**Background**

We supply small flying toys to a large toy manufacturer, which reopens prices every year. Its range lacks a first quadcopter: one that lives in a pocket, flies in a living room and can hit a person or a wall without harm. It is sold with the manufacturer's existing 2.4 GHz handset and charging lead.

**Goals**

- Flying mass of 12 g.
- A flight of 4.8 minutes (0.08 h) on one charge, at a mean 4.4 W from a nominal 3.7 V.
- Thrust of at least 1.5 times the weight until the charge is nearly spent.
- Control at up to 50 m in the open.
- A recharge within 45 minutes.
- The user changes a damaged propeller by hand.
- Ex-works price of USD 5.00 for the aircraft alone, with room for yearly reductions.

**Constraints**

- Volume: 200,000 aircraft a year.
- Ready to fly, it fits a packing bay of 70 x 70 x 26 mm, propellers in any position.
- The charging lead delivers 4.2 V at 0.2 A through a two-pin plug with 1.25 mm pitch.
- It is used indoors, dry, at 10 to 35 °C.
- It survives a fall of 1.5 m onto a hard floor, and a propeller blocked at full throttle.
- The energy store can't be removed without a tool. The aircraft must pass EN IEC 62115 for electric toys.
- Processes and suppliers are open.

The designer's answer:

## What 12 grams and 4.8 minutes ask for

The flight needs 4.4 W x 0.08 h = 0.35 Wh, or 95 mAh at 3.7 V. I take a 100 mAh lithium polymer pouch, 17 x 17 x 6.5 mm. With its leads and protection board it weighs 2.9 g. Put on charge straight after a flight, it would take 2C while hot, so I order it with a protection board that senses the pouch's temperature and blocks the charge above the cell maker's limit. A larger cell would last longer but take more of the mass allowance.

Four small motors weigh 4.6 g. Motors and cell leave 4.5 g for everything else, so the shells' walls stay close to the thinnest that can be moulded. I size the flight for 14.2 g, my estimate with those walls, a closed cell box and a blade guard: 3.6 g of thrust per rotor in hover.

A 1.5 m fall at that mass brings 0.0142 x 9.81 x 1.5 = 0.2 J to the floor.

## Rotors in a 70 mm square

| Choice | Option | Verdict |
|---|---|---|
| Propeller | 34 mm, filling the bay | Ideal hover power falls by 12 %, but the square that holds the board grows from 40.8 to 44.8 mm, 21 % more board panel, and with a guard it would be 74.6 mm wide, too wide for the bay |
| | 20 mm | Ideal power rises by half; the flight is lost |
| | **30 mm** | Chosen |
| Drive | Brushless | Six transistors a motor, 24 in all |
| | Geared, brushed | Adds gears and a second shaft at each rotor |
| | **Direct, brushed, coreless** | Four transistors; chosen for price |
| Frame | Moulded frame with a small board | One more moulding, longer motor leads |
| | **The circuit board is the frame** | Chosen for price and mass |

The motors stand on a 45 mm diagonal, 31.8 mm apart along each side. Neighbouring tips pass 1.8 mm apart, and the discs cover a square of about 62 mm.

At full throttle the tips reach 64 m/s, too fast to be left bare. A hoop on the canopy rings the four discs, 1.5 mm outside the tips. It is 0.9 mm thick and 1.6 mm high, and stands on two spokes from each motor pod, which pass more than 1 mm under the blades. It brings the square to 67 mm and adds 0.55 g.

## Stacking cell, board and blades

The cell goes under the board. Above it, with a 2.5 mm pad gap and a 0.95 mm wall, it would reach 11.4 + 2.5 + 6.5 + 0.95 = 21.4 mm from the floor. The blades turn at about 20.8 mm and sweep over the cell's corners, so with the board at this height they would strike.

From the floor up:

- cell box from 0.7 mm
- board from 10.6 to 11.4 mm
- canopy crown at 18.4 mm
- guard hoop from 20.1 to 21.7 mm
- hub tops at 23.0 mm

The blades clear the motor pods by about 2 mm. Eight legs, two under each motor, carry the aircraft.

## Torque at each rotor

The motor is 6 mm across and 10 mm long, with a 0.8 mm shaft in two oiled bronze bushes. It is rated at 0.15 mN m, with a 0.30 mN m peak.

- **Hover:** about 0.13 mN m at 30,000 rpm, an estimate to be tested.
- **Full throttle:** about 41,000 rpm on the cell. Torque grows with speed squared: 0.13 x (41/30)² = 0.24 mN m, over the rating, so for bursts only. Thrust grows likewise to 6.7 g, 1.9 times the weight.
- **Blocked:** 3.7 V / 2.5 ohm = 1.5 A for each motor.

The cell gives 0.1 Ah x 25C = 2.5 A continuously. Full throttle draws an estimated 2.0 A. The controller must hold the total to 2.2 A and stop blocked motors within 0.3 s.

## Holding a motor without a bracket

Each can passes through a 6.3 mm ring in the board into a 6.2 mm bore in the canopy. Three ribs reach in to 5.8 mm and are crushed by the can. Its front face stops under the pod's 0.9 mm top.

The lower shell's cup leaves 0.3 mm behind the can. If a propeller is pushed on hard, the can slips no further than the cup's floor.

## A propeller that a finger can fit

The hub grips the shaft over 1.6 mm of its 3.6 mm bore and is relieved to 0.9 mm below. The gripping bore measures 0.72 to 0.78 mm, so it is always tight. I estimate 17 to 39 N to push it on, against 45 N that the motor's rear cap bears. A full-length grip would need 3.6 / 1.6 = 2.25 times that, 38 to 88 N, which could overload the cap.

The blades are nylon, 0.62 mm thick over most of their length, with a 0.22 mm trailing edge. Polypropylene would need about 0.75 mm at our moulder.

## Closing the shells

Screws can't stand at the arm tips, because the motors fill the pods. Clips alone would open without a tool. I use both:

- Four 1.2 x 5 mm screws stand 14.8 mm from the centre and enter the canopy by 3.3 mm, clamping the board.
- Four bands on the lower shell snap over lugs at the pod tips, with 0.2 mm of overlap.

Two canopy pins locate the board in a hole and a slot. A pin on the lower shell fits a third hole, so that the shell closes only one way round.

The walls and floor of the cell box have no openings. Slots of 3.3 mm would cool the pouch, but a pin or nail could reach it through them.

## Pieces and how they are made

| Piece | Material | Process | What it asks of the shape |
|---|---|---|---|
| Canopy | White ABS | Injection moulding | 0.95 mm walls, 0.9 mm guard, draft, side windows open to the rim, guard spokes that start at the rim |
| Lower shell | White ABS | Injection moulding | 0.9 mm walls, draft, clip windows closed by the two mould halves |
| Propellers, two of each hand | PA6 | Injection moulding | Core pin for the bore, rounded edges |
| Frame board | FR4, 0.8 mm | Etched, routed, reflowed | 0.5 mm inside corners at arms and pods |
| Cell pad | Adhesive foam | Die cut | Flat, rounded corners |

At 200,000 a year the moulds pay back quickly. Neither shell needs a slide, which keeps tools and cycles cheap. The board has four copper layers: three chips of 0.5 mm pitch don't route on two at the board house's gaps.

Motors, cell, slide switch, charge socket, antenna wire and screws are bought.

## Wires and radio

Two leads leave each motor through a 4.4 mm hole in its cup and rise through a duct to pads under the arm. The duct is open underneath, where a floor would be too thin. Two cell leads run to pads under the board.

The antenna is a quarter wave: 300 / 2.44 / 4 = 31 mm, so a 30 mm wire curls under the canopy. The two-pin socket faces forward under a hood. The slide switch reaches out on the right. Plug and finger reach them from under the guard.

## Assembly and repair

1. Solder switch, socket and antenna to the board.
2. Lay the board on the pins of the upturned canopy.
3. Press in the motors and solder their leads.
4. Stick on the pad, solder the cell's leads and fold the cell onto the pad.
5. Snap on the lower shell and drive the screws.
6. Press on the propellers, conditioned in moist air, with each motor backed through its cup.

Like hands sit on each diagonal, so the rotor torques cancel. A user replaces only propellers. A new cell needs the screws out, the clips opened and a soldering iron.

## Check against the brief

| Target | Verdict |
|---|---|
| 12 g | Missed: about 14.2 g estimated, because of the moulded walls and the guard |
| 4.8 minutes | To be tested, and likely missed: 0.37 Wh / 4.6 W = 4.8 minutes of plain hover, using the whole charge, so any climb shortens it. The mass must come down |
| 4.4 W mean at 3.7 V | To be tested, and likely missed: hover takes about 1.2 A for the motors and 0.05 A for the board, or 4.6 W, before any climb |
| Thrust 1.5 times weight | To be tested: 1.6 estimated on a tired cell |
| 50 m control | To be tested with the existing handset, whose protocol the aircraft's radio must follow |
| 45 minute recharge | To be tested: 0.1 Ah / 0.2 A is 30 minutes, plus the taper and the wait while a warm cell cools |
| Propeller changed by hand | To be tested: the push rests on an assumed friction, and the pull that takes the old one off, which the rotor must bear, is still to be worked out |
| USD 5.00 | Not costed, nor is the room for yearly reductions; both need suppliers' prices before release. Brushed motors, board as frame, 30 mm propellers and moulds without slides serve it. Four copper layers, the guard and the cell's temperature sensor work against it |
| 200,000 a year | Met by process choice: moulding, routing and die cutting |
| 70 x 70 x 26 mm | Met: about 67 x 67 x 23 mm |
| Charging plug | Met: two pins at 1.25 mm, cell charged at 2C with the switch off |
| Indoors, dry, 10 to 35 °C | Dry use allows the open seams and ducts; temperature to be tested |
| 1.5 m fall | To be tested, above all the guard's thin spokes |
| Hits a person without harm | Not met: the guard covers the sides only; from above and below a finger still reaches the blades, whose tips run at 64 m/s |
| Blocked propeller | To be tested; the firmware that protects the motors isn't written |
| Cell held by tool, EN IEC 62115 | Cell: met, four screws hold the shell that shuts it in. Standard: to be tested, above all the blades within a finger's reach and the heat of the pouch |

With a full 4.2 V at its leads a motor would reach about 47,000 rpm and 0.32 mN m, just over its peak. The cell's voltage drop should prevent that.

## Warm pouch, open discs, heavy shells

- **Pouch:** In hover the cell's own 0.3 ohm makes 1.25² x 0.3 = 0.47 W. Over 288 s that is 135 J, enough to warm its 2.9 g by about 47 °C at 1 J/g K if none escaped, and the closed box holds heat in. A flight in a room at 35 °C must show whether the pouch stays within its maker's limit. If it doesn't, the aircraft needs a cell of lower resistance, or a box that sheds more heat and still keeps a pin out.
- **Blades:** A cover above and below the discs must be worked out, open enough for the air and for changing a propeller. Thrust and flight time must then be worked out again with its mass. A trial must also show how far a knock bends the hoop towards the tips.
- **Mass:** The shells need a moulder of thinner walls, which must save 2.2 g, half of what the two shells weigh, plus what the cover adds, and still survive the fall. If they can't, would the buyer accept more than 12 g? At 12 g, hover would take about 4.4 x (12 / 14.2)^1.5 + 0.2 = 3.6 W, which leaves some for climbs. Above about 13.8 g, even plain hover takes more than 4.4 W, so a heavier aircraft would also need the buyer's consent to more power and, at 14.2 g, to a shorter flight.

The model that follows has neither the cover nor the thinner walls. Pouch and blades hold up its release, and so does the mass, until it is down to 12 g or the buyer has accepted more, along with the power and flight time that it brings.

design.py (build123d, millimetres) builds the pieces and their assembly, and ends with product, the parts list, where each made piece names the folder of its shop programs. Its other words: bodies: what moves as one, the first standing still; joins: how the copies of a body hold; joints: a tree, each at 0 in the pose drawn; holds_by: the pair that keeps a setting, or hand, or load; flexible: thin and springy; stops: copies that meet at the end of a range; cables: drawn only; order: each copy with the way it comes from, and how far; show: about six seconds of the product at work; yearly: how many are made in a year; spec: the ratings, loads, sizes and flows of such a product; drives: what moves each axis; balances: it walks, flies, swims or balances; tolerances: datums, sizes and fits that matter, by piece.

FILE: design.py
"""Nano pocket quadcopter: a frame board between two moulded shells, four coreless motors and four propellers."""

import functools
import math

from build123d import *


# Layout. The nose points to +y. On an arm, s runs out from the centre and t across.
WHEELBASE = 45
ARM = WHEELBASE / 2
ARM_ANGLES = (45, 135, 225, 315)  # front right, front left, rear left, rear right
SIDE_ANGLES = (0, 90, 180, 270)  # right, front, left, rear
BOARD_Z = 10.6  # underside of the board above the floor
BOARD_T = 0.8
DECK_Z = BOARD_Z + BOARD_T
WALL = 0.9  # thinnest ABS wall that the shop moulds
CANOPY_WALL = 0.95  # a little more on curved faces
DRAFT = 1.5

# Outline that the board and both shells share
POD_R = 4.5
WAIST = 10.6  # centre to the middle of a side
STEP_S, STEP_T = 13.5, 4.0  # where a cheek ends on an arm
ARM_EDGE = ((STEP_S, 3.0), (16.5, 3.7), (19.6, 3.25))  # s, t
INSIDE_R = 0.5  # left by the board house's router
HOOD_W, HOOD_END, HOOD_H, HOOD_R = 6.8, 13.3, 4.7, 1.4

# Canopy; heights are above its rim
CROWN_H, CROWN_RADIUS = 7.0, 49  # the dome, along an arm
CROWN_ROLL, CROWN_FADE = 0.0003, 15.5  # how much faster it falls between the arms, and where that dies away
HUMP_S, HUMP_H, HUMP_L = 16.8, 1.1, 2.5  # swelling over each light
NECK_S, NECK_H, NECK_L = 20.2, 2.3, 1.3  # the arm rises again, and blends into its pod
SCOOP_AT, RIDGE_R, FLANK_R = 17.9, 10.5, 9.7  # each side is scooped about a point this far from the centre
SCOOP_ROWS = ((0, 2.0), (10, 1.9), (20, 1.6), (30, 1.0), (40, 0.4), (50, 0))  # angle round the scoop, drop under the ridge
ARM_ROWS = ((14.8, 2.3, 3.4), (16.1, 2.5, 3.7), (17.4, 2.5, 3.7), (18.7, 2.3, 3.5), (NECK_S, 2.2, 3.0))  # s, t of the shoulder, t of the rim
CHEEK_H, FRONT_CHEEK_H = (4.3, 3.2), (5.1, 4.0)  # shoulder in the middle and at the ends
CHEEK_INNER_H = 5.3  # where it curls up into the flank
CHEEK_END_R = 0.4  # blend on the step at each arm
POD_H = 6.4
POD_PROFILE = ((POD_R, 0), (4.3, 2.6), (3.95, 4.9), (3.72, 5.8))  # r, height
POD_TOP_R = 3.05
POD_HOLE_D = 4
WINDOW_W, WINDOW_H = 11, 1.8  # in the left cheek
SWITCH_WINDOW_W = 8  # in the right cheek, wider than the switch's case
ARCH_W, ARCH_H = 11, 0.5  # low arch under the rear cheek
CATCH, CATCH_SLOPE, LUG_ANGLE = 0.2, 40, 24  # the lug under each clip: its overlap, the fall of its top and its span
GUARD_GAP, GUARD_LOW, GUARD_TOP = 1.5, 8.7, 10.3  # the hoop round the discs: its distance from the tips, its underside and its top
SPOKE_ANGLE, SPOKE_ROWS = 65, ((4.0, -0.8, 1.2), (18.0, 8.2, 9.6))  # two to a pod, beside its clip; radius about the motor, underside, top

# Lower shell; depths are below its rim
TRAY_DEPTH = 2.1
BOX_W, BOX_DEPTH, BOX_R = 19.4, 9.9, 1.4
CUP_DEPTH = 4.9
CUP_PROFILE = ((POD_R, 0), (4.4, -1.9), (4.15, -3.9))  # r, height
CUP_BOTTOM_R = 3.4
LEG_TOP, LEG_FOOT = (3.2, 3.5, 1.8), (3.5, 2.7, 0.9)  # radius about the motor, width, thickness
BAND_IN_R, BAND_OUT_R, BAND_LOW, BAND_TOP = 4.85, 5.8, 1.8, 2.9
BAND_ANGLE, BAND_SHOULDER_R, BAND_ROOT = 102, 1.2, 2.6  # its span, the round of its two ends, and how far down the cup the posts run
BAND_WINDOW = 66
DUCT_W, DUCT_S = 2.2, 17.6  # way for the motor leads; open underneath, where a floor would be too thin
CUP_HOLE_D = 4.4  # leaves the motor's terminals and leads free, however it is turned

# Two pins of the canopy locate the board; one of the lower shell lets it close only one way round
DOWEL_S, DOWEL_T, DOWEL_D, DOWEL_L, DOWEL_POST_D = 12.6, 2.3, 1.0, 0.75, 1.5
DOWEL_ARMS, DOWEL_HOLE_D, DOWEL_SLOT_L = ARM_ANGLES[0::2], 1.1, 1.4
KEY_ARM, KEY_HOLE_D = ARM_ANGLES[1], 1.4

# Screws, 1.2 x 5 for plastics
SCREW_S, SCREW_D, SCREW_L = 14.8, 1.2, 5
SCREW_HEAD_D, SCREW_HEAD_H = 2.3, 1.0
PILOT_D, CLEAR_D, COUNTERBORE_D, BOSS_D = 0.95, 1.5, 2.6, 2.9
PILOT_L = SCREW_L - WALL - BOARD_T + 0.7

# Coreless motor 0610
MOTOR_D, MOTOR_L, SHAFT_D, SHAFT_OUT = 6, 10, 0.8, 4.4
SEAT_D, RING_D, MOTOR_END_PLAY = 6.2, 6.3, 0.3  # its room in cup and pod, in the board, and over the cup's floor
MOTOR_Z = BOARD_Z - CUP_DEPTH + WALL + MOTOR_END_PLAY + MOTOR_L  # front face, which stops under the pod's top
MOTOR_GRIP, SEAT_RIBS = 0.2, 3  # ribs in the pod that the can crushes
CAN_WALL, TUBE_D, TUBE_L, NOSE_H = 0.3, 1.9, 7.3, 0.4
BUSH_D, BUSH_L = 1.4, 1.0
MAGNET_D, MAGNET_L = 4.3, 5.7
WINDING_D, WINDING_BORE, WINDING_TOP, WINDING_L = 5.15, 4.55, 0.9, 6.8
COMMUTATOR_D, COMMUTATOR_L, DISC_T = 1.3, 1.2, 0.5
CAP_H, CAP_FLOOR = 1.8, 0.8
BRUSH_D, BRUSH_POST_X, BRUSH_Z = 0.15, 1.6, 8.5

# Propeller; heights are above the foot of its hub
PROP_D = 30
PROP_A, PROP_B = -1, 1  # hands: clockwise and anticlockwise from above
HUB_Z, HUB_H, STEM_D, HEAD_D = 17.7, 5.3, 2.9, 3.3
BORE_D = 0.78  # round, and tight all round the shaft
GRIP_L, RELIEF_D = 1.6, 0.9  # it is tight only in the blades' plane and free below, so that a finger pushes it on without harm to the motor
BLADE_Z, BLADE_ARCH_R = 3.1, 11  # the arch gives 5% of camber at the widest
BLADE_T, TRAILING_T = 0.62, 0.22  # the thinnest nylon wall and edge that the shop moulds
BLADE_ROWS = (  # radius, width in plan, blade angle, share of the full thickness
    (1.0, 1.8, 30, 1.1), (2.5, 2.5, 30, 1.05), (4.5, 3.6, 26, 1), (6.5, 4.2, 22, 1), (8.5, 4.4, 18, 1), (10.5, 4.3, 16, 1),
    (12.2, 4.1, 14, 1), (13.5, 3.6, 13, 0.97), (14.3, 3.0, 12, 0.85), (14.8, 2.2, 12, 0.65), (PROP_D / 2, 1.4, 12, 0.45),
)
PROP_ANGLES = (39, -31, 44, -32)

# Cell 651717, at its largest, which lies between the flat walls of its box, and the pad that covers it
CELL_T, CELL_W, CELL_L, CELL_EDGE_R, TAPE_L, TAPE_T = 6.5, 17, 17, 1.2, 2.5, 4.5
CELL_Z = BOARD_Z - BOX_DEPTH + WALL
PAD_L, PAD_W, PAD_R, PAD_T = 14, 16.5, 1, 3  # free size, in a gap of 2.5; it takes up the cell's swelling

# Parts on the board. Motor and cell leads end on solder pads under it, out of reach from the windows.
LEAD_S, LEAD_T, LEAD_D = 18.2, 0.75, 0.45  # motor leads
LEAD_SAG = 0.2  # keeps them off the can's rim
CELL_LEAD_X, CELL_LEAD_Y, CELL_LEAD_D = -7.7, 2.1, 0.8
SWITCH_X, SWITCH_L, SWITCH_W, SWITCH_H, SWITCH_TRAVEL = 8.3, 6.7, 2.6, 1.4, 1.5  # side-operated slide switch, PCM12 pattern
SWITCH_PINS, PEG_PITCH, PEG_HOLE_D = (-2.25, 0.75, 2.25), 3, 0.9
KNOB_W, KNOB_OUT, KNOB_T = 1.3, 1.7, 0.8
SOCKET_Y, SOCKET_W, SOCKET_L, SOCKET_H = 8.5, 4.25, 5.5, 3.5  # two-pin 1.25 mm socket, Molex 53048 pattern
SOCKET_PITCH, SOCKET_BACK, PIN_W, PIN_HOLE_D = 1.25, 1.05, 0.32, 0.5
ANTENNA_X, ANTENNA_Y, ANTENNA_HOLE_D = -5.4, -2.6, 0.6
ANTENNA_D, ANTENNA_H, ANTENNA_BEND, ANTENNA_TURN = 0.55, 4.2, 1.5, 250  # a quarter wave, 30 mm

LOW = (Align.CENTER, Align.CENTER, Align.MIN)
HIGH = (Align.CENTER, Align.CENTER, Align.MAX)
SLOPE = math.tan(math.radians(DRAFT))


def on_arm(angle, s, t=0, z=0):
    return Vector(s, t, z).rotate(Axis.Z, angle)


def arms(s=0, z=0):
    """A place on each arm, with x pointing outward."""
    return [Location(on_arm(angle, s, 0, z), (0, 0, angle)) for angle in ARM_ANGLES]


def turned(sketch, start=0, angle=360):
    """A profile in the XZ plane, revolved about z from the start angle."""
    return Solid.revolve(sketch.face().rotate(Axis.Z, start), angle, Axis.Z)


def dowel(way):
    """A locating pin on a rim, pointing up (1) or down (-1), with a lead-in."""
    r = DOWEL_D / 2
    with BuildSketch(Plane.XZ) as pin:
        Polygon(*((x, way * h) for x, h in ((0, 0), (r, 0), (r - 0.01, DOWEL_L - 0.3), (r - 0.15, DOWEL_L), (0, DOWEL_L))[::way]), align=None)
    return turned(pin.sketch)


def dowel_places():
    return [on_arm(angle, DOWEL_S, -DOWEL_T) for angle in DOWEL_ARMS]


def key_place():
    return on_arm(KEY_ARM, DOWEL_S, DOWEL_T)


def outline(inset=0.0):
    """The plan of the frame: four hollow sides, four swelling arms, four pods and the tongue under the hood."""
    with BuildSketch() as plan:
        with BuildLine():
            root, swell, end = ((s, t - inset) for s, t in ARM_EDGE)
            corner, root = (STEP_S - inset, STEP_T - inset), (STEP_S - inset, root[1])
            for angle in ARM_ANGLES:
                for side in (1, -1):
                    a, b, c, d = (on_arm(angle, s, side * t) for s, t in (corner, root, swell, end))
                    Line(a, b)
                    ThreePointArc(b, c, d)
                Line(on_arm(angle, *end), on_arm(angle, end[0], -end[1]))
                ThreePointArc(on_arm(angle, *corner), on_arm(angle + 45, WAIST - inset), on_arm(angle + 90, corner[0], -corner[1]))
        make_face()
        with Locations(*arms(ARM)):
            Circle(POD_R - inset)
        Rectangle(HOOD_W - 2 * inset, HOOD_END - inset, align=(Align.CENTER, Align.MIN))
        if inset < WALL:
            fillet([v for v in plan.vertices() if abs(v.center().length - ARM + POD_R / 2) < 1], INSIDE_R)
            fillet([v for v in plan.vertices() if abs(v.center().length - math.hypot(*root)) < 0.01], INSIDE_R)
            fillet([v for v in plan.vertices() if abs(v.center().length - math.hypot(*corner)) < 0.01], 0.3)
            fillet([v for v in plan.vertices() if abs(abs(v.X) - HOOD_W / 2 + inset) < 0.01 and v.Y > 0], 0.6)
    return plan.sketch.face()


# ---------------------------------------------------------------- canopy

def crown(s, t):
    """Height of the canopy's top."""
    r = math.hypot(s, t)
    dome = CROWN_H - r * r / (2 * CROWN_RADIUS)
    roll = CROWN_ROLL * (2 * s * t) ** 2 / (1 + (r / CROWN_FADE) ** 8)
    return dome - roll + sum(h * math.exp(-((r - at) / length) ** 2) for at, h, length in ((HUMP_S, HUMP_H, HUMP_L), (NECK_S, NECK_H, NECK_L)))


def under_crown(point, wall):
    """The point one wall under the crown, measured square to it."""
    s, t, step = point.X, point.Y, 0.01
    normal = Vector(crown(s - step, t) - crown(s + step, t), crown(s, t - step) - crown(s, t + step), 2 * step).normalized()
    return Vector(s, t, crown(s, t) - 1.04 * wall / normal.Z)


def back_section(spine, ridge, foot, drop, wall):
    """Half a section of the back: the crown from the spine to the ridge, then the flank down past the rim."""
    across = (foot - spine).normalized() * wall
    ridge, foot = ridge - across * (0.7 + 0.2 * min(drop, 1)), foot - across
    top = [under_crown(spine + (ridge - spine) * (k / 5), wall) for k in range(6)]
    arc = Edge.make_spline(top, parameters=list(range(6)))
    way, run = arc.tangent_at(1), Vector(foot.X - top[-1].X, foot.Y - top[-1].Y) * 0.8
    knee = top[-1] + run + Vector(0, 0, run.length * way.Z / math.hypot(way.X, way.Y) - drop * (not wall))
    return Wire([arc, Edge.make_bezier(top[-1], knee, foot - Vector(0, 0, 1 + wall))])


def back(wall=0.0):
    """The X-shaped back: half an arm is lofted, then mirrored and patterned. With a wall, the room inside it."""
    centre, sections = on_arm(45, SCOOP_AT), []
    for angle, drop in SCOOP_ROWS:
        ridge, foot = (centre - on_arm(45 + angle, r) for r in (RIDGE_R, FLANK_R))
        sections.append(back_section(Vector(STEP_S * angle / SCOOP_ROWS[-1][0], 0), ridge, foot, drop, wall))
    for s, shoulder, rim in ARM_ROWS:
        sections.append(back_section(Vector(s, 0), Vector(s, shoulder), Vector(s, rim), 0, wall))
    half = Shell.make_loft(sections).faces()
    toe = sections[-1].vertices().sort_by(Axis.Z)[0].center()
    tip = Face(Wire([*sections[-1].edges(), *sections[-1].mirror(Plane.XZ).edges(), Edge.make_line(toe, (toe.X, -toe.Y, toe.Z))]))
    faces = [f.rotate(Axis.Z, angle) for angle in ARM_ANGLES for f in (*half, *(f.mirror(Plane.XZ) for f in half), tip)]
    rim = [e for f in faces for e in f.edges() if e.bounding_box().max.Z < toe.Z + 0.01]
    return Solid(Shell([*faces, Face(Wire(rim))])).fix()


def cheek(heights, wall=0.0):
    """The rounded cheek on the +x side, lofted through a fan of sections. With a wall, the room inside it."""
    pivot = Vector(STEP_S * math.sqrt(2), 0)  # both end faces pass through here
    edge = Edge.make_three_point_arc(on_arm(45, STEP_S, -STEP_T), (WAIST, 0), on_arm(-45, STEP_S, STEP_T))
    sections = []
    for k in range(9):
        end = k / 4 - 1
        foot = edge.position_at(0.5 + end * (0.5 - wall / edge.length))
        inward = (foot - pivot).normalized()
        up = Vector(0, 0, 1) + Vector(inward.Y, -inward.X) * 2 * SLOPE * end  # the end faces lean in, for draft
        h = heights[0] + (heights[1] - heights[0]) * end ** 2 - wall
        reach = 3.4 - 1.0 * end ** 2
        rise = (CHEEK_INNER_H - heights[0]) * (1 - 0.4 * end ** 2) * (1 - 0.6 * wall)

        def at(d, z):
            return foot + inward * (d + wall) + up * z

        low = -1.2 - wall
        curve = Edge.make_bezier(at(-0.08, low), at(0.15, 0.75 * h), at(0.25, 1.08 * h), at(0.65 * reach, 0.94 * h), at(reach, h + rise))
        sections.append(Wire([curve, Edge.make_line(curve @ 1, at(reach + 0.3, low)), Edge.make_line(at(reach + 0.3, low), curve @ 0)]))
    body = Solid.make_loft(sections)
    steps = [e for face in body.faces().sort_by(lambda f: abs(f.center().Y))[-2:] for e in face.edges().sort_by(SortBy.LENGTH)[-1:]]
    return body if wall else body.fillet(CHEEK_END_R, steps)


def cheeks(wall=0.0):
    return [cheek(FRONT_CHEEK_H if angle == 90 else CHEEK_H, wall).rotate(Axis.Z, angle) for angle in SIDE_ANGLES]


def hood(wall=0.0):
    """The hood over the charge socket. With a wall, the room inside it, which is open at the front."""
    start = WAIST - 2.6 - 2 * wall
    with BuildPart() as part:
        with BuildSketch(Plane.XZ.offset(-start)):
            half, top = HOOD_W / 2 - wall, HOOD_H - wall
            Polygon((-half - SLOPE, -1), (half + SLOPE, -1), (half - top * SLOPE, top), (-half + top * SLOPE, top), align=None)
        extrude(amount=start - HOOD_END - 1)
        fillet(part.edges().filter_by(Axis.Y).group_by(Axis.Z)[-1], HOOD_R - wall)
        if not wall:
            split(bisect_by=Plane((0, HOOD_END, 0), z_dir=(0, 1, 0.06)), keep=Keep.BOTTOM)
            fillet(part.faces().sort_by(Axis.Y)[-1].edges().filter_by(lambda e: e.center().Z > 0), 0.4)
    return part.part


def guard():
    """A hoop round the four discs, on two spokes from each pod. The spokes start at the rim, so that the canopy needs no slide."""
    with BuildPart() as spoke:
        for r, low, high in SPOKE_ROWS:
            half = WALL / 2 + SLOPE * (high - low)
            with BuildSketch(Plane.YZ.offset(r)):
                Polygon((-half, low), (half, low), (WALL / 2, high), (-WALL / 2, high), align=None)
        loft(ruled=True)
    with BuildPart() as hoop:
        for reach, way, mode in ((GUARD_GAP + WALL, 1, Mode.ADD), (GUARD_GAP, -1, Mode.SUBTRACT)):
            for z in (GUARD_LOW, GUARD_TOP):
                r = PROP_D / 2 + reach + way * SLOPE * (GUARD_TOP - z)
                across = WHEELBASE / math.sqrt(2) + 2 * r
                with BuildSketch(Plane.XY.offset(z)):
                    RectangleRounded(across, across, r)
            loft(ruled=True, mode=mode)
        with Locations(*[Location(on_arm(angle, ARM), (0, 0, angle + side * SPOKE_ANGLE)) for angle in ARM_ANGLES for side in (1, -1)]):
            add(spoke.part)
    return hoop.part


@functools.cache
def canopy_skin():
    with BuildSketch(Plane.XZ) as pod:
        with BuildLine():
            flank = Spline(*POD_PROFILE)
            shoulder = TangentArc(flank @ 1, (POD_TOP_R, POD_H), tangent=flank % 1)
            Polyline(shoulder @ 1, (0, POD_H), (0, -0.5), (POD_R + 0.03, -0.5), flank @ 0)
        make_face()
    with BuildSketch(Plane.XZ) as lug:
        root, tip, seat, fall = POD_R - 0.5, BAND_IN_R + CATCH, BAND_LOW - BOARD_T, math.tan(math.radians(CATCH_SLOPE))
        Polygon((root, -0.3), (tip + 0.02, -0.3), (tip, seat - CATCH * fall), (root, seat + (BAND_IN_R - root) * fall), align=None)
    with BuildPart() as skin:
        add(back())
        add(cheeks())
        add(hood())
        with Locations(*arms(ARM)):
            add(turned(pod.sketch))
            add(turned(lug.sketch, -LUG_ANGLE / 2, LUG_ANGLE))
        add(guard())
        split(bisect_by=Plane.XY)
    return skin.part


@functools.cache
def canopy_hollow():
    """All that the core forms: the room, the windows and the pod holes, less the screw bosses, the pins' posts and the ribs."""
    seat_r, ceiling = SEAT_D / 2, MOTOR_Z - DECK_Z
    with BuildSketch(Plane.XZ) as pod:
        Polygon((0, -1.5), (POD_R - CANOPY_WALL + 0.1, -1.5), (POD_R - CANOPY_WALL - 0.2, 2.4), (seat_r + 0.02, 3.8), (seat_r, ceiling - 0.4), (seat_r - 0.3, ceiling),
                (POD_HOLE_D / 2 + 0.1, ceiling), (POD_HOLE_D / 2 + 0.02, POD_H - 0.4), (POD_HOLE_D / 2 - 0.02, POD_H + 0.5), (0, POD_H + 0.5), align=None)
    with BuildSketch(Plane.XZ) as boss:
        Polygon((SCREW_D / 2, 0), (BOSS_D / 2 - 0.04, 0), (BOSS_D / 2 + 0.04, POD_H), (0, POD_H), (0, PILOT_L), (PILOT_D / 2 - 0.01, PILOT_L), (PILOT_D / 2 + 0.01, 0.2), align=None)
    with BuildPart() as crush_rib:
        grip_r = (MOTOR_D - MOTOR_GRIP) / 2
        for z, tip in ((1.2, POD_R - CANOPY_WALL), (2.4, grip_r + 0.02), (ceiling + 0.1, grip_r - 0.01)):
            with BuildSketch(Plane.XY.offset(z)):
                Polygon((tip, 0), (tip + 0.6, -0.45), (tip + 0.6, 0.45), align=None)
        loft(ruled=True)
    with BuildPart() as hollow:
        add(back(CANOPY_WALL))
        add(cheeks(CANOPY_WALL))
        add(hood(CANOPY_WALL))
        with Locations(*arms(ARM)):
            add(turned(pod.sketch))
            with PolarLocations(0, SEAT_RIBS):
                add(crush_rib.part, mode=Mode.SUBTRACT)
        for angle, width, height in ((0, SWITCH_WINDOW_W, WINDOW_H), (180, WINDOW_W, WINDOW_H), (270, ARCH_W, ARCH_H)):
            with BuildSketch(Plane.YZ.rotated((0, 0, angle)).offset(WAIST - 1.5)) as window:
                Polygon((-width / 2 - 0.05, -0.8), (width / 2 + 0.05, -0.8), (width / 2 - 0.05, height), (-width / 2 + 0.05, height), align=None)
                fillet(window.vertices().group_by(Axis.Y)[-1], 0.4)
            extrude(amount=3.2)
        with Locations(*arms(SCREW_S)):
            add(turned(boss.sketch), mode=Mode.SUBTRACT)
        with Locations(*dowel_places()):
            Cone(DOWEL_POST_D / 2, DOWEL_POST_D / 2 + 0.08, POD_H, align=LOW, mode=Mode.SUBTRACT)
    return hollow.part


def make_canopy():
    with BuildPart() as canopy:
        add(canopy_skin())
        add(canopy_hollow(), mode=Mode.SUBTRACT)
        with Locations(*dowel_places()):
            add(dowel(-1))
    return canopy.part


# ---------------------------------------------------------------- lower shell

def tray(*levels):
    """A slab of the outline, through (height, inset) levels."""
    return Solid.make_loft([outline(inset).outer_wire().translate((0, 0, z)) for z, inset in levels], ruled=True)


def cell_box(wall=0.0):
    """The box under the tray. With a wall, the room inside it."""
    with BuildPart() as box:
        with BuildSketch(Plane.XY.offset(-1)):
            RectangleRounded(BOX_W + 0.2 - 2 * wall, BOX_W + 0.2 - 2 * wall, BOX_R - wall + 0.1)
        extrude(amount=1 + wall - BOX_DEPTH, taper=1)
        fillet(box.edges().group_by(Axis.Z)[0], 0.35)
    return box.part


def leg(side):
    """A curved blade that carries the cup's wall on down to the floor."""
    with BuildPart() as part:
        for z, (radius, width, thick) in ((CUP_PROFILE[-1][1] + 0.5, LEG_TOP), (-BOARD_Z, LEG_FOOT)):
            with BuildSketch(Plane.XY.offset(z)):
                angle = math.degrees((width - thick) / radius)
                SlotArc(Edge.make_circle(radius, start_angle=90 * side - angle / 2, end_angle=90 * side + angle / 2), thick)
        loft(ruled=True)
        fillet(part.edges().group_by(Axis.Z)[0], 0.25)
    return part.part


def band():
    """Two slim posts and a bridge round the tip of a pod. The bridge's ramp rides over the canopy's lug, and its lower edge bears on it."""
    top = ((BAND_OUT_R - 0.04, BAND_TOP - 0.1), (BAND_OUT_R - 0.14, BAND_TOP), (BAND_IN_R + CATCH + 0.1, BAND_TOP), (BAND_IN_R, BAND_TOP - 0.7))
    with BuildSketch(Plane.XZ) as post:
        Polygon((POD_R - 0.5, 0), (POD_R - 0.5, -BAND_ROOT), (BAND_OUT_R - 0.1, -0.7), (BAND_OUT_R, 0), *top, (BAND_IN_R - 0.02, 0), align=None)
    with BuildSketch(Plane.XZ) as bridge:
        add(post.sketch_local)
        with Locations((BAND_IN_R, BAND_LOW)):
            Rectangle(BAND_OUT_R, BOARD_Z, align=(Align.CENTER, Align.MAX), mode=Mode.SUBTRACT)
    with BuildPart() as part:
        for start in (-BAND_ANGLE / 2, BAND_WINDOW / 2):
            add(turned(post.sketch, start, (BAND_ANGLE - BAND_WINDOW) / 2))
        add(turned(bridge.sketch, -BAND_WINDOW / 2, BAND_WINDOW))
        for side in (1, -1):
            with BuildSketch(Plane.YZ.rotated((0, 0, side * BAND_ANGLE / 2))):
                with Locations((-side * (BAND_SHOULDER_R - 0.05), BAND_TOP + 0.05 - BAND_SHOULDER_R)):
                    Rectangle(2 * BAND_SHOULDER_R, 2 * BAND_SHOULDER_R, align=(Align.MIN if side > 0 else Align.MAX, Align.MIN))
                    Circle(BAND_SHOULDER_R, mode=Mode.SUBTRACT)
            extrude(amount=BAND_OUT_R + 1, mode=Mode.SUBTRACT)
    return part.part


@functools.cache
def lower_skin():
    with BuildSketch(Plane.XZ) as cup:
        with BuildLine():
            bowl = ThreePointArc(*((r + 0.02, z) for r, z in CUP_PROFILE))
            heel = TangentArc(bowl @ 1, (CUP_BOTTOM_R, -CUP_DEPTH), tangent=bowl % 1)
            Polyline(heel @ 1, (0, -CUP_DEPTH), (0, 0), bowl @ 0)
        make_face()
    with BuildPart() as duct:
        with BuildSketch(Plane.XY.offset(-1)):
            with Locations((DUCT_S - WALL - 0.2, 0)):
                RectangleRounded(4, DUCT_W + 2 * WALL + 0.2, 1.2, align=(Align.MIN, Align.CENTER))
        extrude(amount=1.1 - CUP_DEPTH, taper=3)
    with BuildPart() as skin:
        add(tray((0, 0), (0.45 - TRAY_DEPTH, 0.08), (-TRAY_DEPTH, 0.4)))
        add(cell_box())
        with Locations(*arms()):
            add(duct.part)
        with Locations(*arms(ARM)):
            add([turned(cup.sketch), leg(1), leg(-1), band()])
    return skin.part


@functools.cache
def lower_room():
    """All that the core forms: tray, cell box and its lead-in, motor cups and lead ducts, less the screw bosses and the key's post."""
    seat_r, floor = SEAT_D / 2, WALL - CUP_DEPTH
    with BuildSketch(Plane.XZ) as seat:
        hole_r, under = CUP_HOLE_D / 2, -CUP_DEPTH - 0.2
        Polygon((0, under), (hole_r - 0.06, under), (hole_r, floor), (seat_r, floor), (seat_r + 0.02, -1.75), (seat_r + 0.35, WALL - TRAY_DEPTH + 0.05), (0, WALL - TRAY_DEPTH + 0.05), align=None)
    with BuildPart() as mouth:
        for z, grow in ((-0.7, -0.05), (0.1, 0.45)):
            with BuildSketch(Plane.XY.offset(z + WALL - TRAY_DEPTH)):
                across = BOX_W + 0.2 - 2 * (WALL - grow)
                RectangleRounded(across, across, BOX_R + 2 * grow)
        loft(ruled=True)
    with BuildPart() as room:
        add(tray((0.5, WALL), (WALL - TRAY_DEPTH, WALL + 0.06)))
        add(cell_box(WALL))
        add(mouth.part)
        with Locations(*arms(ARM)):
            add(turned(seat.sketch))
        with BuildSketch(Plane.XY.offset(-1)):
            with Locations(*arms(DUCT_S)):
                RectangleRounded(ARM - DUCT_S, DUCT_W + 0.3, 0.6, align=(Align.MIN, Align.CENTER))
        extrude(amount=0.8 - CUP_DEPTH, taper=2)
        with Locations(*arms(SCREW_S, -TRAY_DEPTH)):
            Cone(COUNTERBORE_D / 2 + 0.75, COUNTERBORE_D / 2 + 0.6, TRAY_DEPTH, align=LOW, mode=Mode.SUBTRACT)
        with Locations(key_place()):
            Cone(DOWEL_POST_D / 2 + 0.04, DOWEL_POST_D / 2, TRAY_DEPTH, align=HIGH, mode=Mode.SUBTRACT)
    return room.part


@functools.cache
def lower_openings():
    """All that the cavity's steel forms from below: the screw holes. The cell box stays closed, so that nothing pointed reaches the pouch."""
    with BuildPart() as openings:
        with Locations(*arms(SCREW_S, -WALL)):
            Cone(COUNTERBORE_D / 2 + 0.02, COUNTERBORE_D / 2 - 0.03, TRAY_DEPTH, align=HIGH)
            Cone(CLEAR_D / 2 + 0.02, CLEAR_D / 2, WALL, align=LOW)
    return openings.part


def make_lower_shell():
    with BuildPart() as shell:
        add(lower_skin())
        add(lower_room(), mode=Mode.SUBTRACT)
        add(lower_openings(), mode=Mode.SUBTRACT)
        with Locations(key_place()):
            add(dowel(1))
    return shell.part


# ---------------------------------------------------------------- propellers

def blade_arch(radius, start, end, angle, hand):
    """The four poles of the blade's arched mean line, from y = start to y = end."""
    slope, third = hand * math.tan(math.radians(angle)), (end - start) / 3
    ends = [(Vector(radius, y, BLADE_Z + y * slope - y * y / (2 * BLADE_ARCH_R)), Vector(0, third, third * (slope - y / BLADE_ARCH_R))) for y in (start, end)]
    return [ends[0][0], ends[0][0] + ends[0][1], ends[1][0] - ends[1][1], ends[1][0]]


def blade_section(radius, width, angle, share, hand):
    """A cambered aerofoil: a round nose on the high edge, thickest two fifths of the way back, and a fine trailing edge."""
    thick = share * BLADE_T
    nose, tail, lean = 0.4 * thick, TRAILING_T / 2, math.cos(math.radians(angle))
    mean = blade_arch(radius, hand * (width / 2 - nose), -hand * (width / 2 - tail), angle, hand)
    halves = (0.32 * thick, 0.63 * thick, 0.53 * thick, tail)
    upper, lower = ([pole + Vector(0, 0, side * half / lean) for pole, half in zip(mean, halves)] for side in (1, -1))

    def rounded(end, inner, reach):
        beyond = [poles[end] + (poles[end] - poles[inner]).normalized() * (4 * reach / 3 / lean) for poles in (upper, lower)]
        return Edge.make_bezier(upper[end], *beyond, lower[end])

    return Wire([Edge.make_bezier(*upper), rounded(3, 2, tail), Edge.make_bezier(*lower), rounded(0, 1, nose)])


def propeller(hand):
    with BuildPart() as prop:
        with BuildSketch(Plane.XZ):
            with BuildLine():
                stem = Polyline((0, 0.8), (BORE_D / 2 + 0.2, 0), (STEM_D / 2 - 0.05, 0), (STEM_D / 2 - 0.02, BLADE_Z - 1.9))
                neck = Spline(stem @ 1, (HEAD_D / 2, BLADE_Z - 0.6), tangents=(stem % 1, (0, 1)))
                head = Line(neck @ 1, (HEAD_D / 2, BLADE_Z + 0.4))
                dome = TangentArc(head @ 1, (0.5, HUB_H), tangent=(0, 1))
                Polyline(dome @ 1, (0, HUB_H), stem @ 0)
            make_face()
        revolve(axis=Axis.Z)
        with BuildSketch(Plane.XZ):
            depth = MOTOR_Z + SHAFT_OUT - HUB_Z
            Polygon((0, 0), (RELIEF_D / 2 + 0.02, 0), (RELIEF_D / 2, depth - GRIP_L - 0.3), (BORE_D / 2, depth - GRIP_L), (BORE_D / 2, depth), (0, depth), align=None)
        revolve(axis=Axis.Z, mode=Mode.SUBTRACT)
        with PolarLocations(0, 2):
            add(Solid.make_loft([blade_section(*row, hand) for row in BLADE_ROWS]))
    return prop.part


def make_propeller_a():
    return propeller(PROP_A)


def make_propeller_b():
    return propeller(PROP_B)


# ---------------------------------------------------------------- board and pad

def board_cutouts():
    """What is routed out: the motor rings, the screw holes, a hole and a slot for the canopy's pins, and the key's hole."""
    hole, slot = dowel_places()
    with BuildSketch() as cutouts:
        for d, places in ((RING_D, arms(ARM)), (CLEAR_D, arms(SCREW_S)), (DOWEL_HOLE_D, [hole]), (KEY_HOLE_D, [key_place()])):
            with Locations(*places):
                Circle(d / 2)
        with Locations(slot):
            SlotOverall(DOWEL_SLOT_L, DOWEL_HOLE_D, rotation=math.degrees(math.atan2(slot.Y, slot.X)))
    return cutouts.sketch


def make_frame_board():
    with BuildPart() as board:
        with BuildSketch():
            add(outline())
            add(board_cutouts(), mode=Mode.SUBTRACT)
            holes = (
                (PEG_HOLE_D, [(SWITCH_X, side * PEG_PITCH / 2) for side in (1, -1)]),
                (PIN_HOLE_D, [(side * SOCKET_PITCH / 2, SOCKET_Y) for side in (1, -1)]),
                (ANTENNA_HOLE_D, [(ANTENNA_X, ANTENNA_Y)]),
            )
            for d, places in holes:
                with Locations(*places):
                    Circle(d / 2, mode=Mode.SUBTRACT)
        extrude(amount=BOARD_T)
    return board.part


def make_cell_pad():
    with BuildPart() as pad:
        with BuildSketch():
            RectangleRounded(PAD_L, PAD_W, PAD_R)
        extrude(amount=PAD_T)
    return pad.part


# ---------------------------------------------------------------- bought: motor (origin on the can's front face)

def sleeve(outside, bore, top, length):
    with BuildPart() as part:
        with BuildSketch(Plane.XY.offset(top)):
            Circle(outside / 2)
            Circle(bore / 2, mode=Mode.SUBTRACT)
        extrude(amount=-length)
    return part.part


def make_motor_can():
    with BuildPart() as can:
        Cylinder(MOTOR_D / 2, MOTOR_L, align=HIGH)
        fillet(can.edges().group_by(Axis.Z)[-1], 0.5)
        with Locations((0, 0, -CAN_WALL)):
            Cylinder(MOTOR_D / 2 - CAN_WALL, MOTOR_L, align=HIGH, mode=Mode.SUBTRACT)
        Hole(TUBE_D / 2)
    return can.part


def make_motor_tube():
    return sleeve(TUBE_D, BUSH_D, NOSE_H, TUBE_L)


def make_motor_bush():
    return sleeve(BUSH_D, SHAFT_D + 0.04, 0, BUSH_L)


def make_motor_magnet():
    return sleeve(MAGNET_D, TUBE_D, NOSE_H - TUBE_L + MAGNET_L, MAGNET_L)


def make_motor_rear_cap():
    with BuildPart() as cap:
        with Locations((0, 0, -MOTOR_L)):
            Cylinder(MOTOR_D / 2 - CAN_WALL, CAP_H, align=LOW)
        with Locations((0, 0, CAP_FLOOR - MOTOR_L)):
            Cylinder(MOTOR_D / 2 - CAN_WALL - 0.4, CAP_H, align=LOW, mode=Mode.SUBTRACT)
    return cap.part


def make_motor_brush():
    """A post in the rear cap and a wire that lies against the commutator."""
    lean = math.degrees(math.asin((COMMUTATOR_D + BRUSH_D) / 2 / BRUSH_POST_X))
    with BuildPart() as brush:
        with Locations((BRUSH_POST_X, 0, CAP_FLOOR - MOTOR_L)):
            Cylinder(0.25, CAP_H - CAP_FLOOR, align=LOW)
        with BuildSketch(Plane((BRUSH_POST_X, 0, -BRUSH_Z), z_dir=on_arm(180 - lean, 1))):
            Circle(BRUSH_D / 2)
        extrude(amount=BRUSH_POST_X + 0.4)
    return brush.part


def make_motor_shaft():
    with BuildPart() as shaft:
        with Locations((0, 0, SHAFT_OUT)):
            Cylinder(SHAFT_D / 2, SHAFT_OUT + MOTOR_L - CAP_FLOOR, align=HIGH)
        chamfer(shaft.edges().filter_by(GeomType.CIRCLE), 0.1)
    return shaft.part


def make_motor_winding():
    return sleeve(WINDING_D, WINDING_BORE, -WINDING_TOP, WINDING_L)


def make_motor_commutator():
    with BuildPart() as commutator:
        with Locations((0, 0, -WINDING_TOP - WINDING_L)):
            Cylinder(WINDING_BORE / 2, DISC_T, align=LOW)
            Cylinder(COMMUTATOR_D / 2, COMMUTATOR_L, align=HIGH)
        Hole(SHAFT_D / 2, MOTOR_L)
    return commutator.part


# ---------------------------------------------------------------- bought: cell, switch, socket, antenna, screw

def make_cell():
    with BuildPart() as cell:
        with Locations((TAPE_L / 2, 0)):
            Box(CELL_L - TAPE_L, CELL_W, CELL_T, align=LOW)
        fillet(cell.edges(), CELL_EDGE_R)
    return cell.part


def make_cell_taped_end():
    with BuildPart() as end:
        with Locations(((TAPE_L - CELL_L) / 2, 0, CELL_T / 2)):
            Box(TAPE_L, CELL_W - 1, TAPE_T)
        fillet(end.faces().sort_by(Axis.X)[0].edges(), 0.6)
    return end.part


def make_switch_case():
    with BuildPart() as case:
        Box(SWITCH_W, SWITCH_L, SWITCH_H, align=LOW)
        with Locations((0, 0, SWITCH_H / 2)):
            Box(SWITCH_W - 1, 2 * KNOB_W + SWITCH_TRAVEL, KNOB_T + 0.1, mode=Mode.SUBTRACT)
            Box(SWITCH_W, KNOB_W + SWITCH_TRAVEL, KNOB_T + 0.1, align=(Align.MIN, Align.CENTER, Align.CENTER), mode=Mode.SUBTRACT)
        with Locations(*[(-SWITCH_W / 2, y) for y in SWITCH_PINS]):
            Box(1.8, 0.4, 0.15, align=LOW)
        with GridLocations(SWITCH_W - 0.4, SWITCH_L, 2, 2):
            Box(0.4, 1.1, 0.15, align=LOW)
        with GridLocations(0, PEG_PITCH, 1, 2):
            Cylinder(PEG_HOLE_D / 2 - 0.07, 0.5, align=HIGH)
    return case.part


def make_switch_slider():
    with BuildPart() as slider:
        Box(SWITCH_W - 1.1, 2 * KNOB_W, KNOB_T)
        Box(SWITCH_W / 2 + KNOB_OUT, KNOB_W, KNOB_T, align=(Align.MIN, Align.CENTER, Align.CENTER))
        chamfer(slider.edges().filter_by(Axis.Z).group_by(Axis.X)[-1], 0.2)
    return slider.part


def make_charge_socket():
    with BuildPart() as socket:
        with Locations((0, SOCKET_L / 2 - SOCKET_BACK)):
            Box(SOCKET_W, SOCKET_L, SOCKET_H, align=LOW)
        with BuildSketch(Plane.XZ.offset(SOCKET_BACK - SOCKET_L)):
            with Locations((0, SOCKET_H / 2 - 0.1)):
                Rectangle(SOCKET_W - 0.9, SOCKET_H - 1.1)
            with Locations((0, SOCKET_H - 0.6)):
                Rectangle(1.2, 0.5)  # keyway for the plug
        extrude(amount=3, mode=Mode.SUBTRACT)
        with GridLocations(SOCKET_PITCH, 0, 2, 1):
            Box(PIN_W, PIN_W, BOARD_T + 0.4, align=HIGH)
            with Locations((0, 0, SOCKET_H / 2)):
                Box(PIN_W, SOCKET_L - SOCKET_BACK - 0.8, PIN_W, align=(Align.CENTER, Align.MIN, Align.CENTER))
    return socket.part


def make_antenna():
    """Rises from its hole in the board and curls round under the crown."""
    foot, up = Vector(ANTENNA_X, ANTENNA_Y), Vector(0, 0, 1)
    lead = math.degrees(math.asin(ANTENNA_BEND / foot.length))
    start = foot.rotate(Axis.Z, lead) * math.cos(math.radians(lead)) + up * ANTENNA_H
    with BuildPart() as antenna:
        with BuildLine() as path:
            riser = Line(foot - up * BOARD_T, foot + up * (ANTENNA_H - ANTENNA_BEND))
            TangentArc(riser @ 1, start, tangent=up)
            ThreePointArc(start, start.rotate(Axis.Z, ANTENNA_TURN / 2), start.rotate(Axis.Z, ANTENNA_TURN))
        with BuildSketch(Plane(riser @ 0)):
            Circle(ANTENNA_D / 2)
        sweep(path=path.wire())
    return antenna.part


def make_screw():
    with BuildPart() as screw:
        with BuildSketch(Plane.XZ):
            Polygon((0, -SCREW_L), (0.1, -SCREW_L), (SCREW_D / 2, 0.8 * SCREW_D - SCREW_L), (SCREW_D / 2, 0), (SCREW_HEAD_D / 2, 0),
                    (SCREW_HEAD_D / 2, SCREW_HEAD_H), (0, SCREW_HEAD_H), align=None)
        revolve(axis=Axis.Z)
        fillet(screw.edges().group_by(Axis.Z)[-1], 0.45)
        with BuildSketch(Plane.XY.offset(SCREW_HEAD_H)):
            Rectangle(1.3, 0.3)
            Rectangle(0.3, 1.3)
        extrude(amount=-0.55, mode=Mode.SUBTRACT)
    return screw.part

if __name__ == "__main__":
    motors = arms(ARM, MOTOR_Z)
    hubs = [Location(on_arm(angle, ARM, 0, HUB_Z), (0, 0, turn)) for angle, turn in zip(ARM_ANGLES, PROP_ANGLES)]
    prop_a, prop_b, screw = make_propeller_a(), make_propeller_b(), make_screw()
    can, tube, bush, magnet = make_motor_can(), make_motor_tube(), make_motor_bush(), make_motor_magnet()
    rear_cap, brush = make_motor_rear_cap(), make_motor_brush()
    shaft, winding, commutator = make_motor_shaft(), make_motor_winding(), make_motor_commutator()
    assembly = Compound(children=[
        Location((0, 0, DECK_Z)) * make_canopy(),  # Canopy-1
        Location((0, 0, BOARD_Z)) * make_frame_board(),  # Frame board-1
        Location((0, 0, BOARD_Z)) * make_lower_shell(),  # Lower shell-1
        *[place * prop_a for place in hubs[1::2]],  # Propeller A
        *[place * prop_b for place in hubs[0::2]],  # Propeller B
        *[place * can for place in motors],  # Motor can
        *[place * tube for place in motors],  # Motor bearing tube
        *[place * Pos(Z=z) * bush for place in motors for z in (NOSE_H, NOSE_H - TUBE_L + BUSH_L)],  # Motor bush
        *[place * magnet for place in motors],  # Motor magnet
        *[place * rear_cap for place in motors],  # Motor rear cap
        *[place * Rot(Z=turn) * brush for place in motors for turn in (90, 270)],  # Motor brush
        *[place * shaft for place in motors],  # Motor shaft
        *[place * winding for place in motors],  # Motor winding
        *[place * commutator for place in motors],  # Motor commutator
        Location((0, 0, CELL_Z)) * make_cell(),  # Cell-1
        Location((0, 0, CELL_Z)) * make_cell_taped_end(),  # Cell taped end-1
        Location((TAPE_L / 2, 0, BOARD_Z - PAD_T)) * make_cell_pad(),  # Cell pad-1
        Location((SWITCH_X, 0, DECK_Z)) * make_switch_case(),  # Switch case-1
        Location((SWITCH_X, -SWITCH_TRAVEL / 2, DECK_Z + SWITCH_H / 2)) * make_switch_slider(),  # Switch slider-1
        Location((0, SOCKET_Y, DECK_Z)) * make_charge_socket(),  # Charge socket-1
        Location((0, 0, DECK_Z)) * make_antenna(),  # Antenna-1
        *[place * Rot(X=180) * screw for place in arms(SCREW_S, BOARD_Z - WALL)],  # Screw
    ])

UP, DOWN = [0, 0, 1], [0, 0, -1]
ROTORS = ("front right rotor", "front left rotor", "rear left rotor", "rear right rotor")
PROPELLERS = ("Propeller B-1", "Propeller A-1", "Propeller B-2", "Propeller A-2")
HANDS = (PROP_B, PROP_A, PROP_B, PROP_A)
LEAD_COLOURS = {PROP_A: ("red", "blue"), PROP_B: ("white", "black")}
MOTOR = "coreless motor 6 x 10, shaft 0.8, 3.7 V, 65000 rpm unloaded"  # two of each hand, under one name
CELL = "lithium polymer pouch cell 651717, 3.7 V, 0.1 Ah, 25C, charged at 2C, with leads and a protection board that blocks charging while the pouch is too warm"
SWITCH = "slide switch SPDT, side lever, 1.5 mm travel, 6 V 0.3 A, PCM12"


def rotor(n):
    return [f"Motor {name}-{n}" for name in ("shaft", "winding", "commutator")]


def motor(n):
    single = [f"Motor {name}-{n}" for name in ("can", "bearing tube", "magnet", "rear cap")]
    return single + [f"Motor {name}-{k}" for name in ("bush", "brush") for k in (2 * n - 1, 2 * n)] + rotor(n)


def motor_lead(angle, side, colour):
    """From its terminal, through the hole in the cup's floor, and up the duct to its pad."""
    z, t, bend = MOTOR_Z - MOTOR_L - LEAD_D / 2 - LEAD_SAG, side * LEAD_T, 3.3 * LEAD_D
    inward = on_arm(angle, -1)
    way = [(on_arm(angle, ARM, side * BRUSH_POST_X, z + LEAD_SAG), inward), (on_arm(angle, LEAD_S + bend, t, z), inward),
           (on_arm(angle, LEAD_S, t, z + bend), UP), (on_arm(angle, LEAD_S, t, BOARD_Z), UP)]
    return {"d": LEAD_D, "finish": f"{colour} plastic", "through": [["airframe", list(at), list(heading)] for at, heading in way]}


def cell_lead(side, colour):
    """From the far corner of the taped end up to its pad: long enough to be soldered with the cell folded aside."""
    x, y, z = CELL_LEAD_X + side * (CELL_LEAD_D / 2 + 0.05), side * CELL_LEAD_Y, CELL_Z + (CELL_T + TAPE_T + CELL_LEAD_D) / 2
    along, bend = [0, side, 0], BOARD_Z - z
    way = [([x, -side * (CELL_W / 2 - 1.5), z], along), ([x, y - side * bend, z], along), ([x, y, BOARD_Z], UP)]
    return {"d": CELL_LEAD_D, "finish": f"{colour} plastic", "through": [["airframe", at, heading] for at, heading in way]}


product = {
    "name": "Nano pocket quadcopter",
    "yearly": 200000,
    "pieces": {
        "Canopy": {"folder": "canopy", "material": "ABS", "finish": "white plastic"},
        "Lower shell": {"folder": "lower_shell", "material": "ABS", "finish": "white plastic"},
        "Frame board": {"folder": "frame_board", "material": "FR4", "finish": "#14452a plastic"},
        "Propeller A": {"folder": "propeller_a", "material": "PA6", "finish": "white plastic"},
        "Propeller B": {"folder": "propeller_b", "material": "PA6", "finish": "white plastic"},
        "Cell pad": {"folder": "cell_pad", "material": "foam", "finish": "black foam"},
        "Motor can": {"bought": MOTOR, "material": "steel, nickel plated", "finish": "nickel", "grams": 0.44},
        "Motor bearing tube": {"bought": MOTOR, "material": "brass", "finish": "brass", "grams": 0.08},
        "Motor bush": {"bought": MOTOR, "material": "sintered bronze", "finish": "bronze", "grams": 0.007},
        "Motor magnet": {"bought": MOTOR, "material": "neodymium magnet", "finish": "dark grey paint", "grams": 0.4},
        "Motor rear cap": {"bought": MOTOR, "material": "PA6", "finish": "#e8e0c8 plastic", "grams": 0.03},
        "Motor brush": {"bought": MOTOR, "material": "silver alloy", "finish": "nickel", "grams": 0.002},
        "Motor shaft": {"bought": MOTOR, "material": "stainless steel", "finish": "steel", "grams": 0.05},
        "Motor winding": {"bought": MOTOR, "material": "copper", "finish": "copper", "grams": 0.12},
        "Motor commutator": {"bought": MOTOR, "material": "silver alloy on resin", "finish": "brass", "grams": 0.02},
        "Cell": {"bought": CELL, "material": "foil pouch, lithium polymer", "finish": "silver foil", "grams": 2.7},
        "Cell taped end": {"bought": CELL, "material": "circuit board under polyimide tape", "finish": "#d89a10 plastic", "grams": 0.2},
        "Switch case": {"bought": SWITCH, "material": "steel and nylon", "finish": "nickel", "grams": 0.06},
        "Switch slider": {"bought": SWITCH, "material": "PA6", "finish": "black plastic", "grams": 0.01},
        "Charge socket": {"bought": "socket, 2 pins, 1.25 mm pitch, right angle, 1 A, Molex 53048-0210", "material": "nylon and tinned brass", "finish": "#efe9d8 plastic", "grams": 0.06},
        "Antenna": {"bought": "antenna wire 2.4 GHz, insulated, 30 mm", "material": "copper wire in pvc", "finish": "grey plastic", "grams": 0.02, "flexible": True},
        "Screw": {"bought": "TAPPING 1.2x5"},
    },
    "bodies": {
        "airframe": ["Frame board-1", "Canopy-1", "Lower shell-1"],
        **{name: [*rotor(n), PROPELLERS[n - 1]] for n, name in enumerate(ROTORS, 1)},
        "slider": ["Switch slider-1"],
    },
    "joins": [
        ["Lower shell-1", "Canopy-1", "snap"],
        *[[f"Motor can-{n}", "Canopy-1", "press"] for n in range(1, 5)],
        *[[prop, f"Motor shaft-{n}", "press"] for n, prop in enumerate(PROPELLERS, 1)],
        *[[copy, "Frame board-1", "solder"] for copy in ("Switch case-1", "Charge socket-1", "Antenna-1")],
        ["Cell pad-1", "Frame board-1", "glue"],  # the pad is adhesive on both faces
        ["Cell-1", "Cell pad-1", "glue"],
    ],
    "joints": [
        *[{"name": name, "type": "hinge", "on": "airframe", "moves": name, "at": list(on_arm(angle, ARM, 0, MOTOR_Z)), "axis": UP} for name, angle in zip(ROTORS, ARM_ANGLES)],
        {"name": "power", "type": "slide", "on": "airframe", "moves": "slider", "at": [SWITCH_X, 0, DECK_Z + SWITCH_H / 2], "axis": [0, 1, 0],
         "range": [0, SWITCH_TRAVEL], "holds_by": ["Switch slider-1", "Switch case-1"]},
    ],
    "stops": [{"joint": "power", "at": at, "between": ["Switch slider-1", "Switch case-1"]} for at in (0, SWITCH_TRAVEL)],
    # Each motor has 2.5 ohm and 0.54 mN m an ampere: its rated torque at 0.32 A, its peak at 0.6 A; the speed is that under its propeller, with 4.2 V at its leads.
    "drives": [{"joint": name, "by": [f"Motor can-{n}", f"Motor shaft-{n}"], "rated": 0.00015, "peak": 0.0003, "speed": 47000 * 6} for n, name in enumerate(ROTORS, 1)],
    "balances": True,
    # Each hub's core pin is ground to suit the shrinkage, so that the bore is always tight on the shaft.
    "tolerances": {name: {"features": [{"at": [0, 0, HUB_H / 2], "d": BORE_D, "size": [-0.06, 0]}]} for name in ("Propeller A", "Propeller B")},
    # Rails: VBAT, 3.7 V from the cell by its red and black leads to J1. The cell gives 2.5 A for good; with its own 0.3 ohm the motors draw 1.2 A in hover
    #        and 2.0 A at full throttle. Unchecked, a throttle step would draw 2.6 A and four blocked rotors 4.4 A: U1 reads the current at the shunt R8,
    #        holds it to 2.2 A, and stops the motors within 0.3 s if it is more than their duty accounts for. The cell's protection board is the fuse.
    #        +3V0, 3 V and 50 mA, from VBAT through the switch SW1 and the regulator U4, for controller U1, sensor U2, radio U3 and the lights.
    #        CHARGE, 4.2 V and 0.2 A, from the charger in the USB lead or the handset, through the socket J2, the fuse F1 and, when it is off, SW1 to the cell.
    #        The cell's protection board senses the pouch's temperature and blocks the charge above the cell maker's limit.
    # Motors M1 to M4, in the order of the arms: 0.5 A each at full throttle and 1.5 A blocked, from VBAT by two leads to the 5 A transistors Q1 to Q4, which U1 pulses.
    # Lights D5 to D8 hang on U1; sensor and radio are on the board. With the switch off, U1 is dead and pull-downs hold the motors off.
    "cables": [
        *[motor_lead(angle, side, colour) for angle, hand in zip(ARM_ANGLES, HANDS) for side, colour in zip((1, -1), LEAD_COLOURS[hand])],
        cell_lead(-1, "red"),
        cell_lead(1, "black"),
    ],
    # The canopy lies upturned in a nest, so all up to the screws goes in from the side that faces up, and stays where it is put.
    # Each motor is pressed to its stop before its leads are soldered; the cell's are soldered before it is folded onto its pad.
    # The propellers, conditioned in moist air after moulding, are pressed on last, with each motor backed through the hole in its cup.
    # The switch is reflowed with the board's chips
    "order": [
        {"group": "board", "steps": [
            {"put": ["Frame board-1"]},
            {"put": ["Switch case-1", "Switch slider-1"], "from": UP, "travel": 5},
            {"put": ["Charge socket-1"], "from": UP, "travel": 5},
            {"put": ["Antenna-1"], "from": UP, "travel": 6},
        ]},
        {"put": ["Canopy-1"]},
        {"put": ["@board"], "from": DOWN, "travel": 10},
        *[{"put": motor(n), "from": DOWN, "travel": 14} for n in range(1, 5)],
        {"put": ["Cell pad-1"], "from": DOWN, "travel": 8},
        {"put": ["Cell-1", "Cell taped end-1"], "from": DOWN, "travel": 12},
        {"put": ["Lower shell-1"], "from": DOWN, "travel": 15},
        {"put": [f"Screw-{n}" for n in range(1, 5)], "from": DOWN, "travel": 16},
        {"put": list(PROPELLERS), "from": UP, "travel": 6},
    ],
    "show": [
        {"move": {"power": SWITCH_TRAVEL}, "seconds": 0.6},
        {"light": True, "seconds": 0.6},
        {"move": {name: hand * 720 for name, hand in zip(ROTORS, HANDS)}, "seconds": 1.6},
        {"move": {name: hand * 4320 for name, hand in zip(ROTORS, HANDS)}, "seconds": 3.2, "steady": True},
    ],
    "spec": {"grams": 14.2, "size": [None, None, 23], "volts": 3.7, "watts": 4.4, "run_hours": 0.08, "rpm": 30000},
}
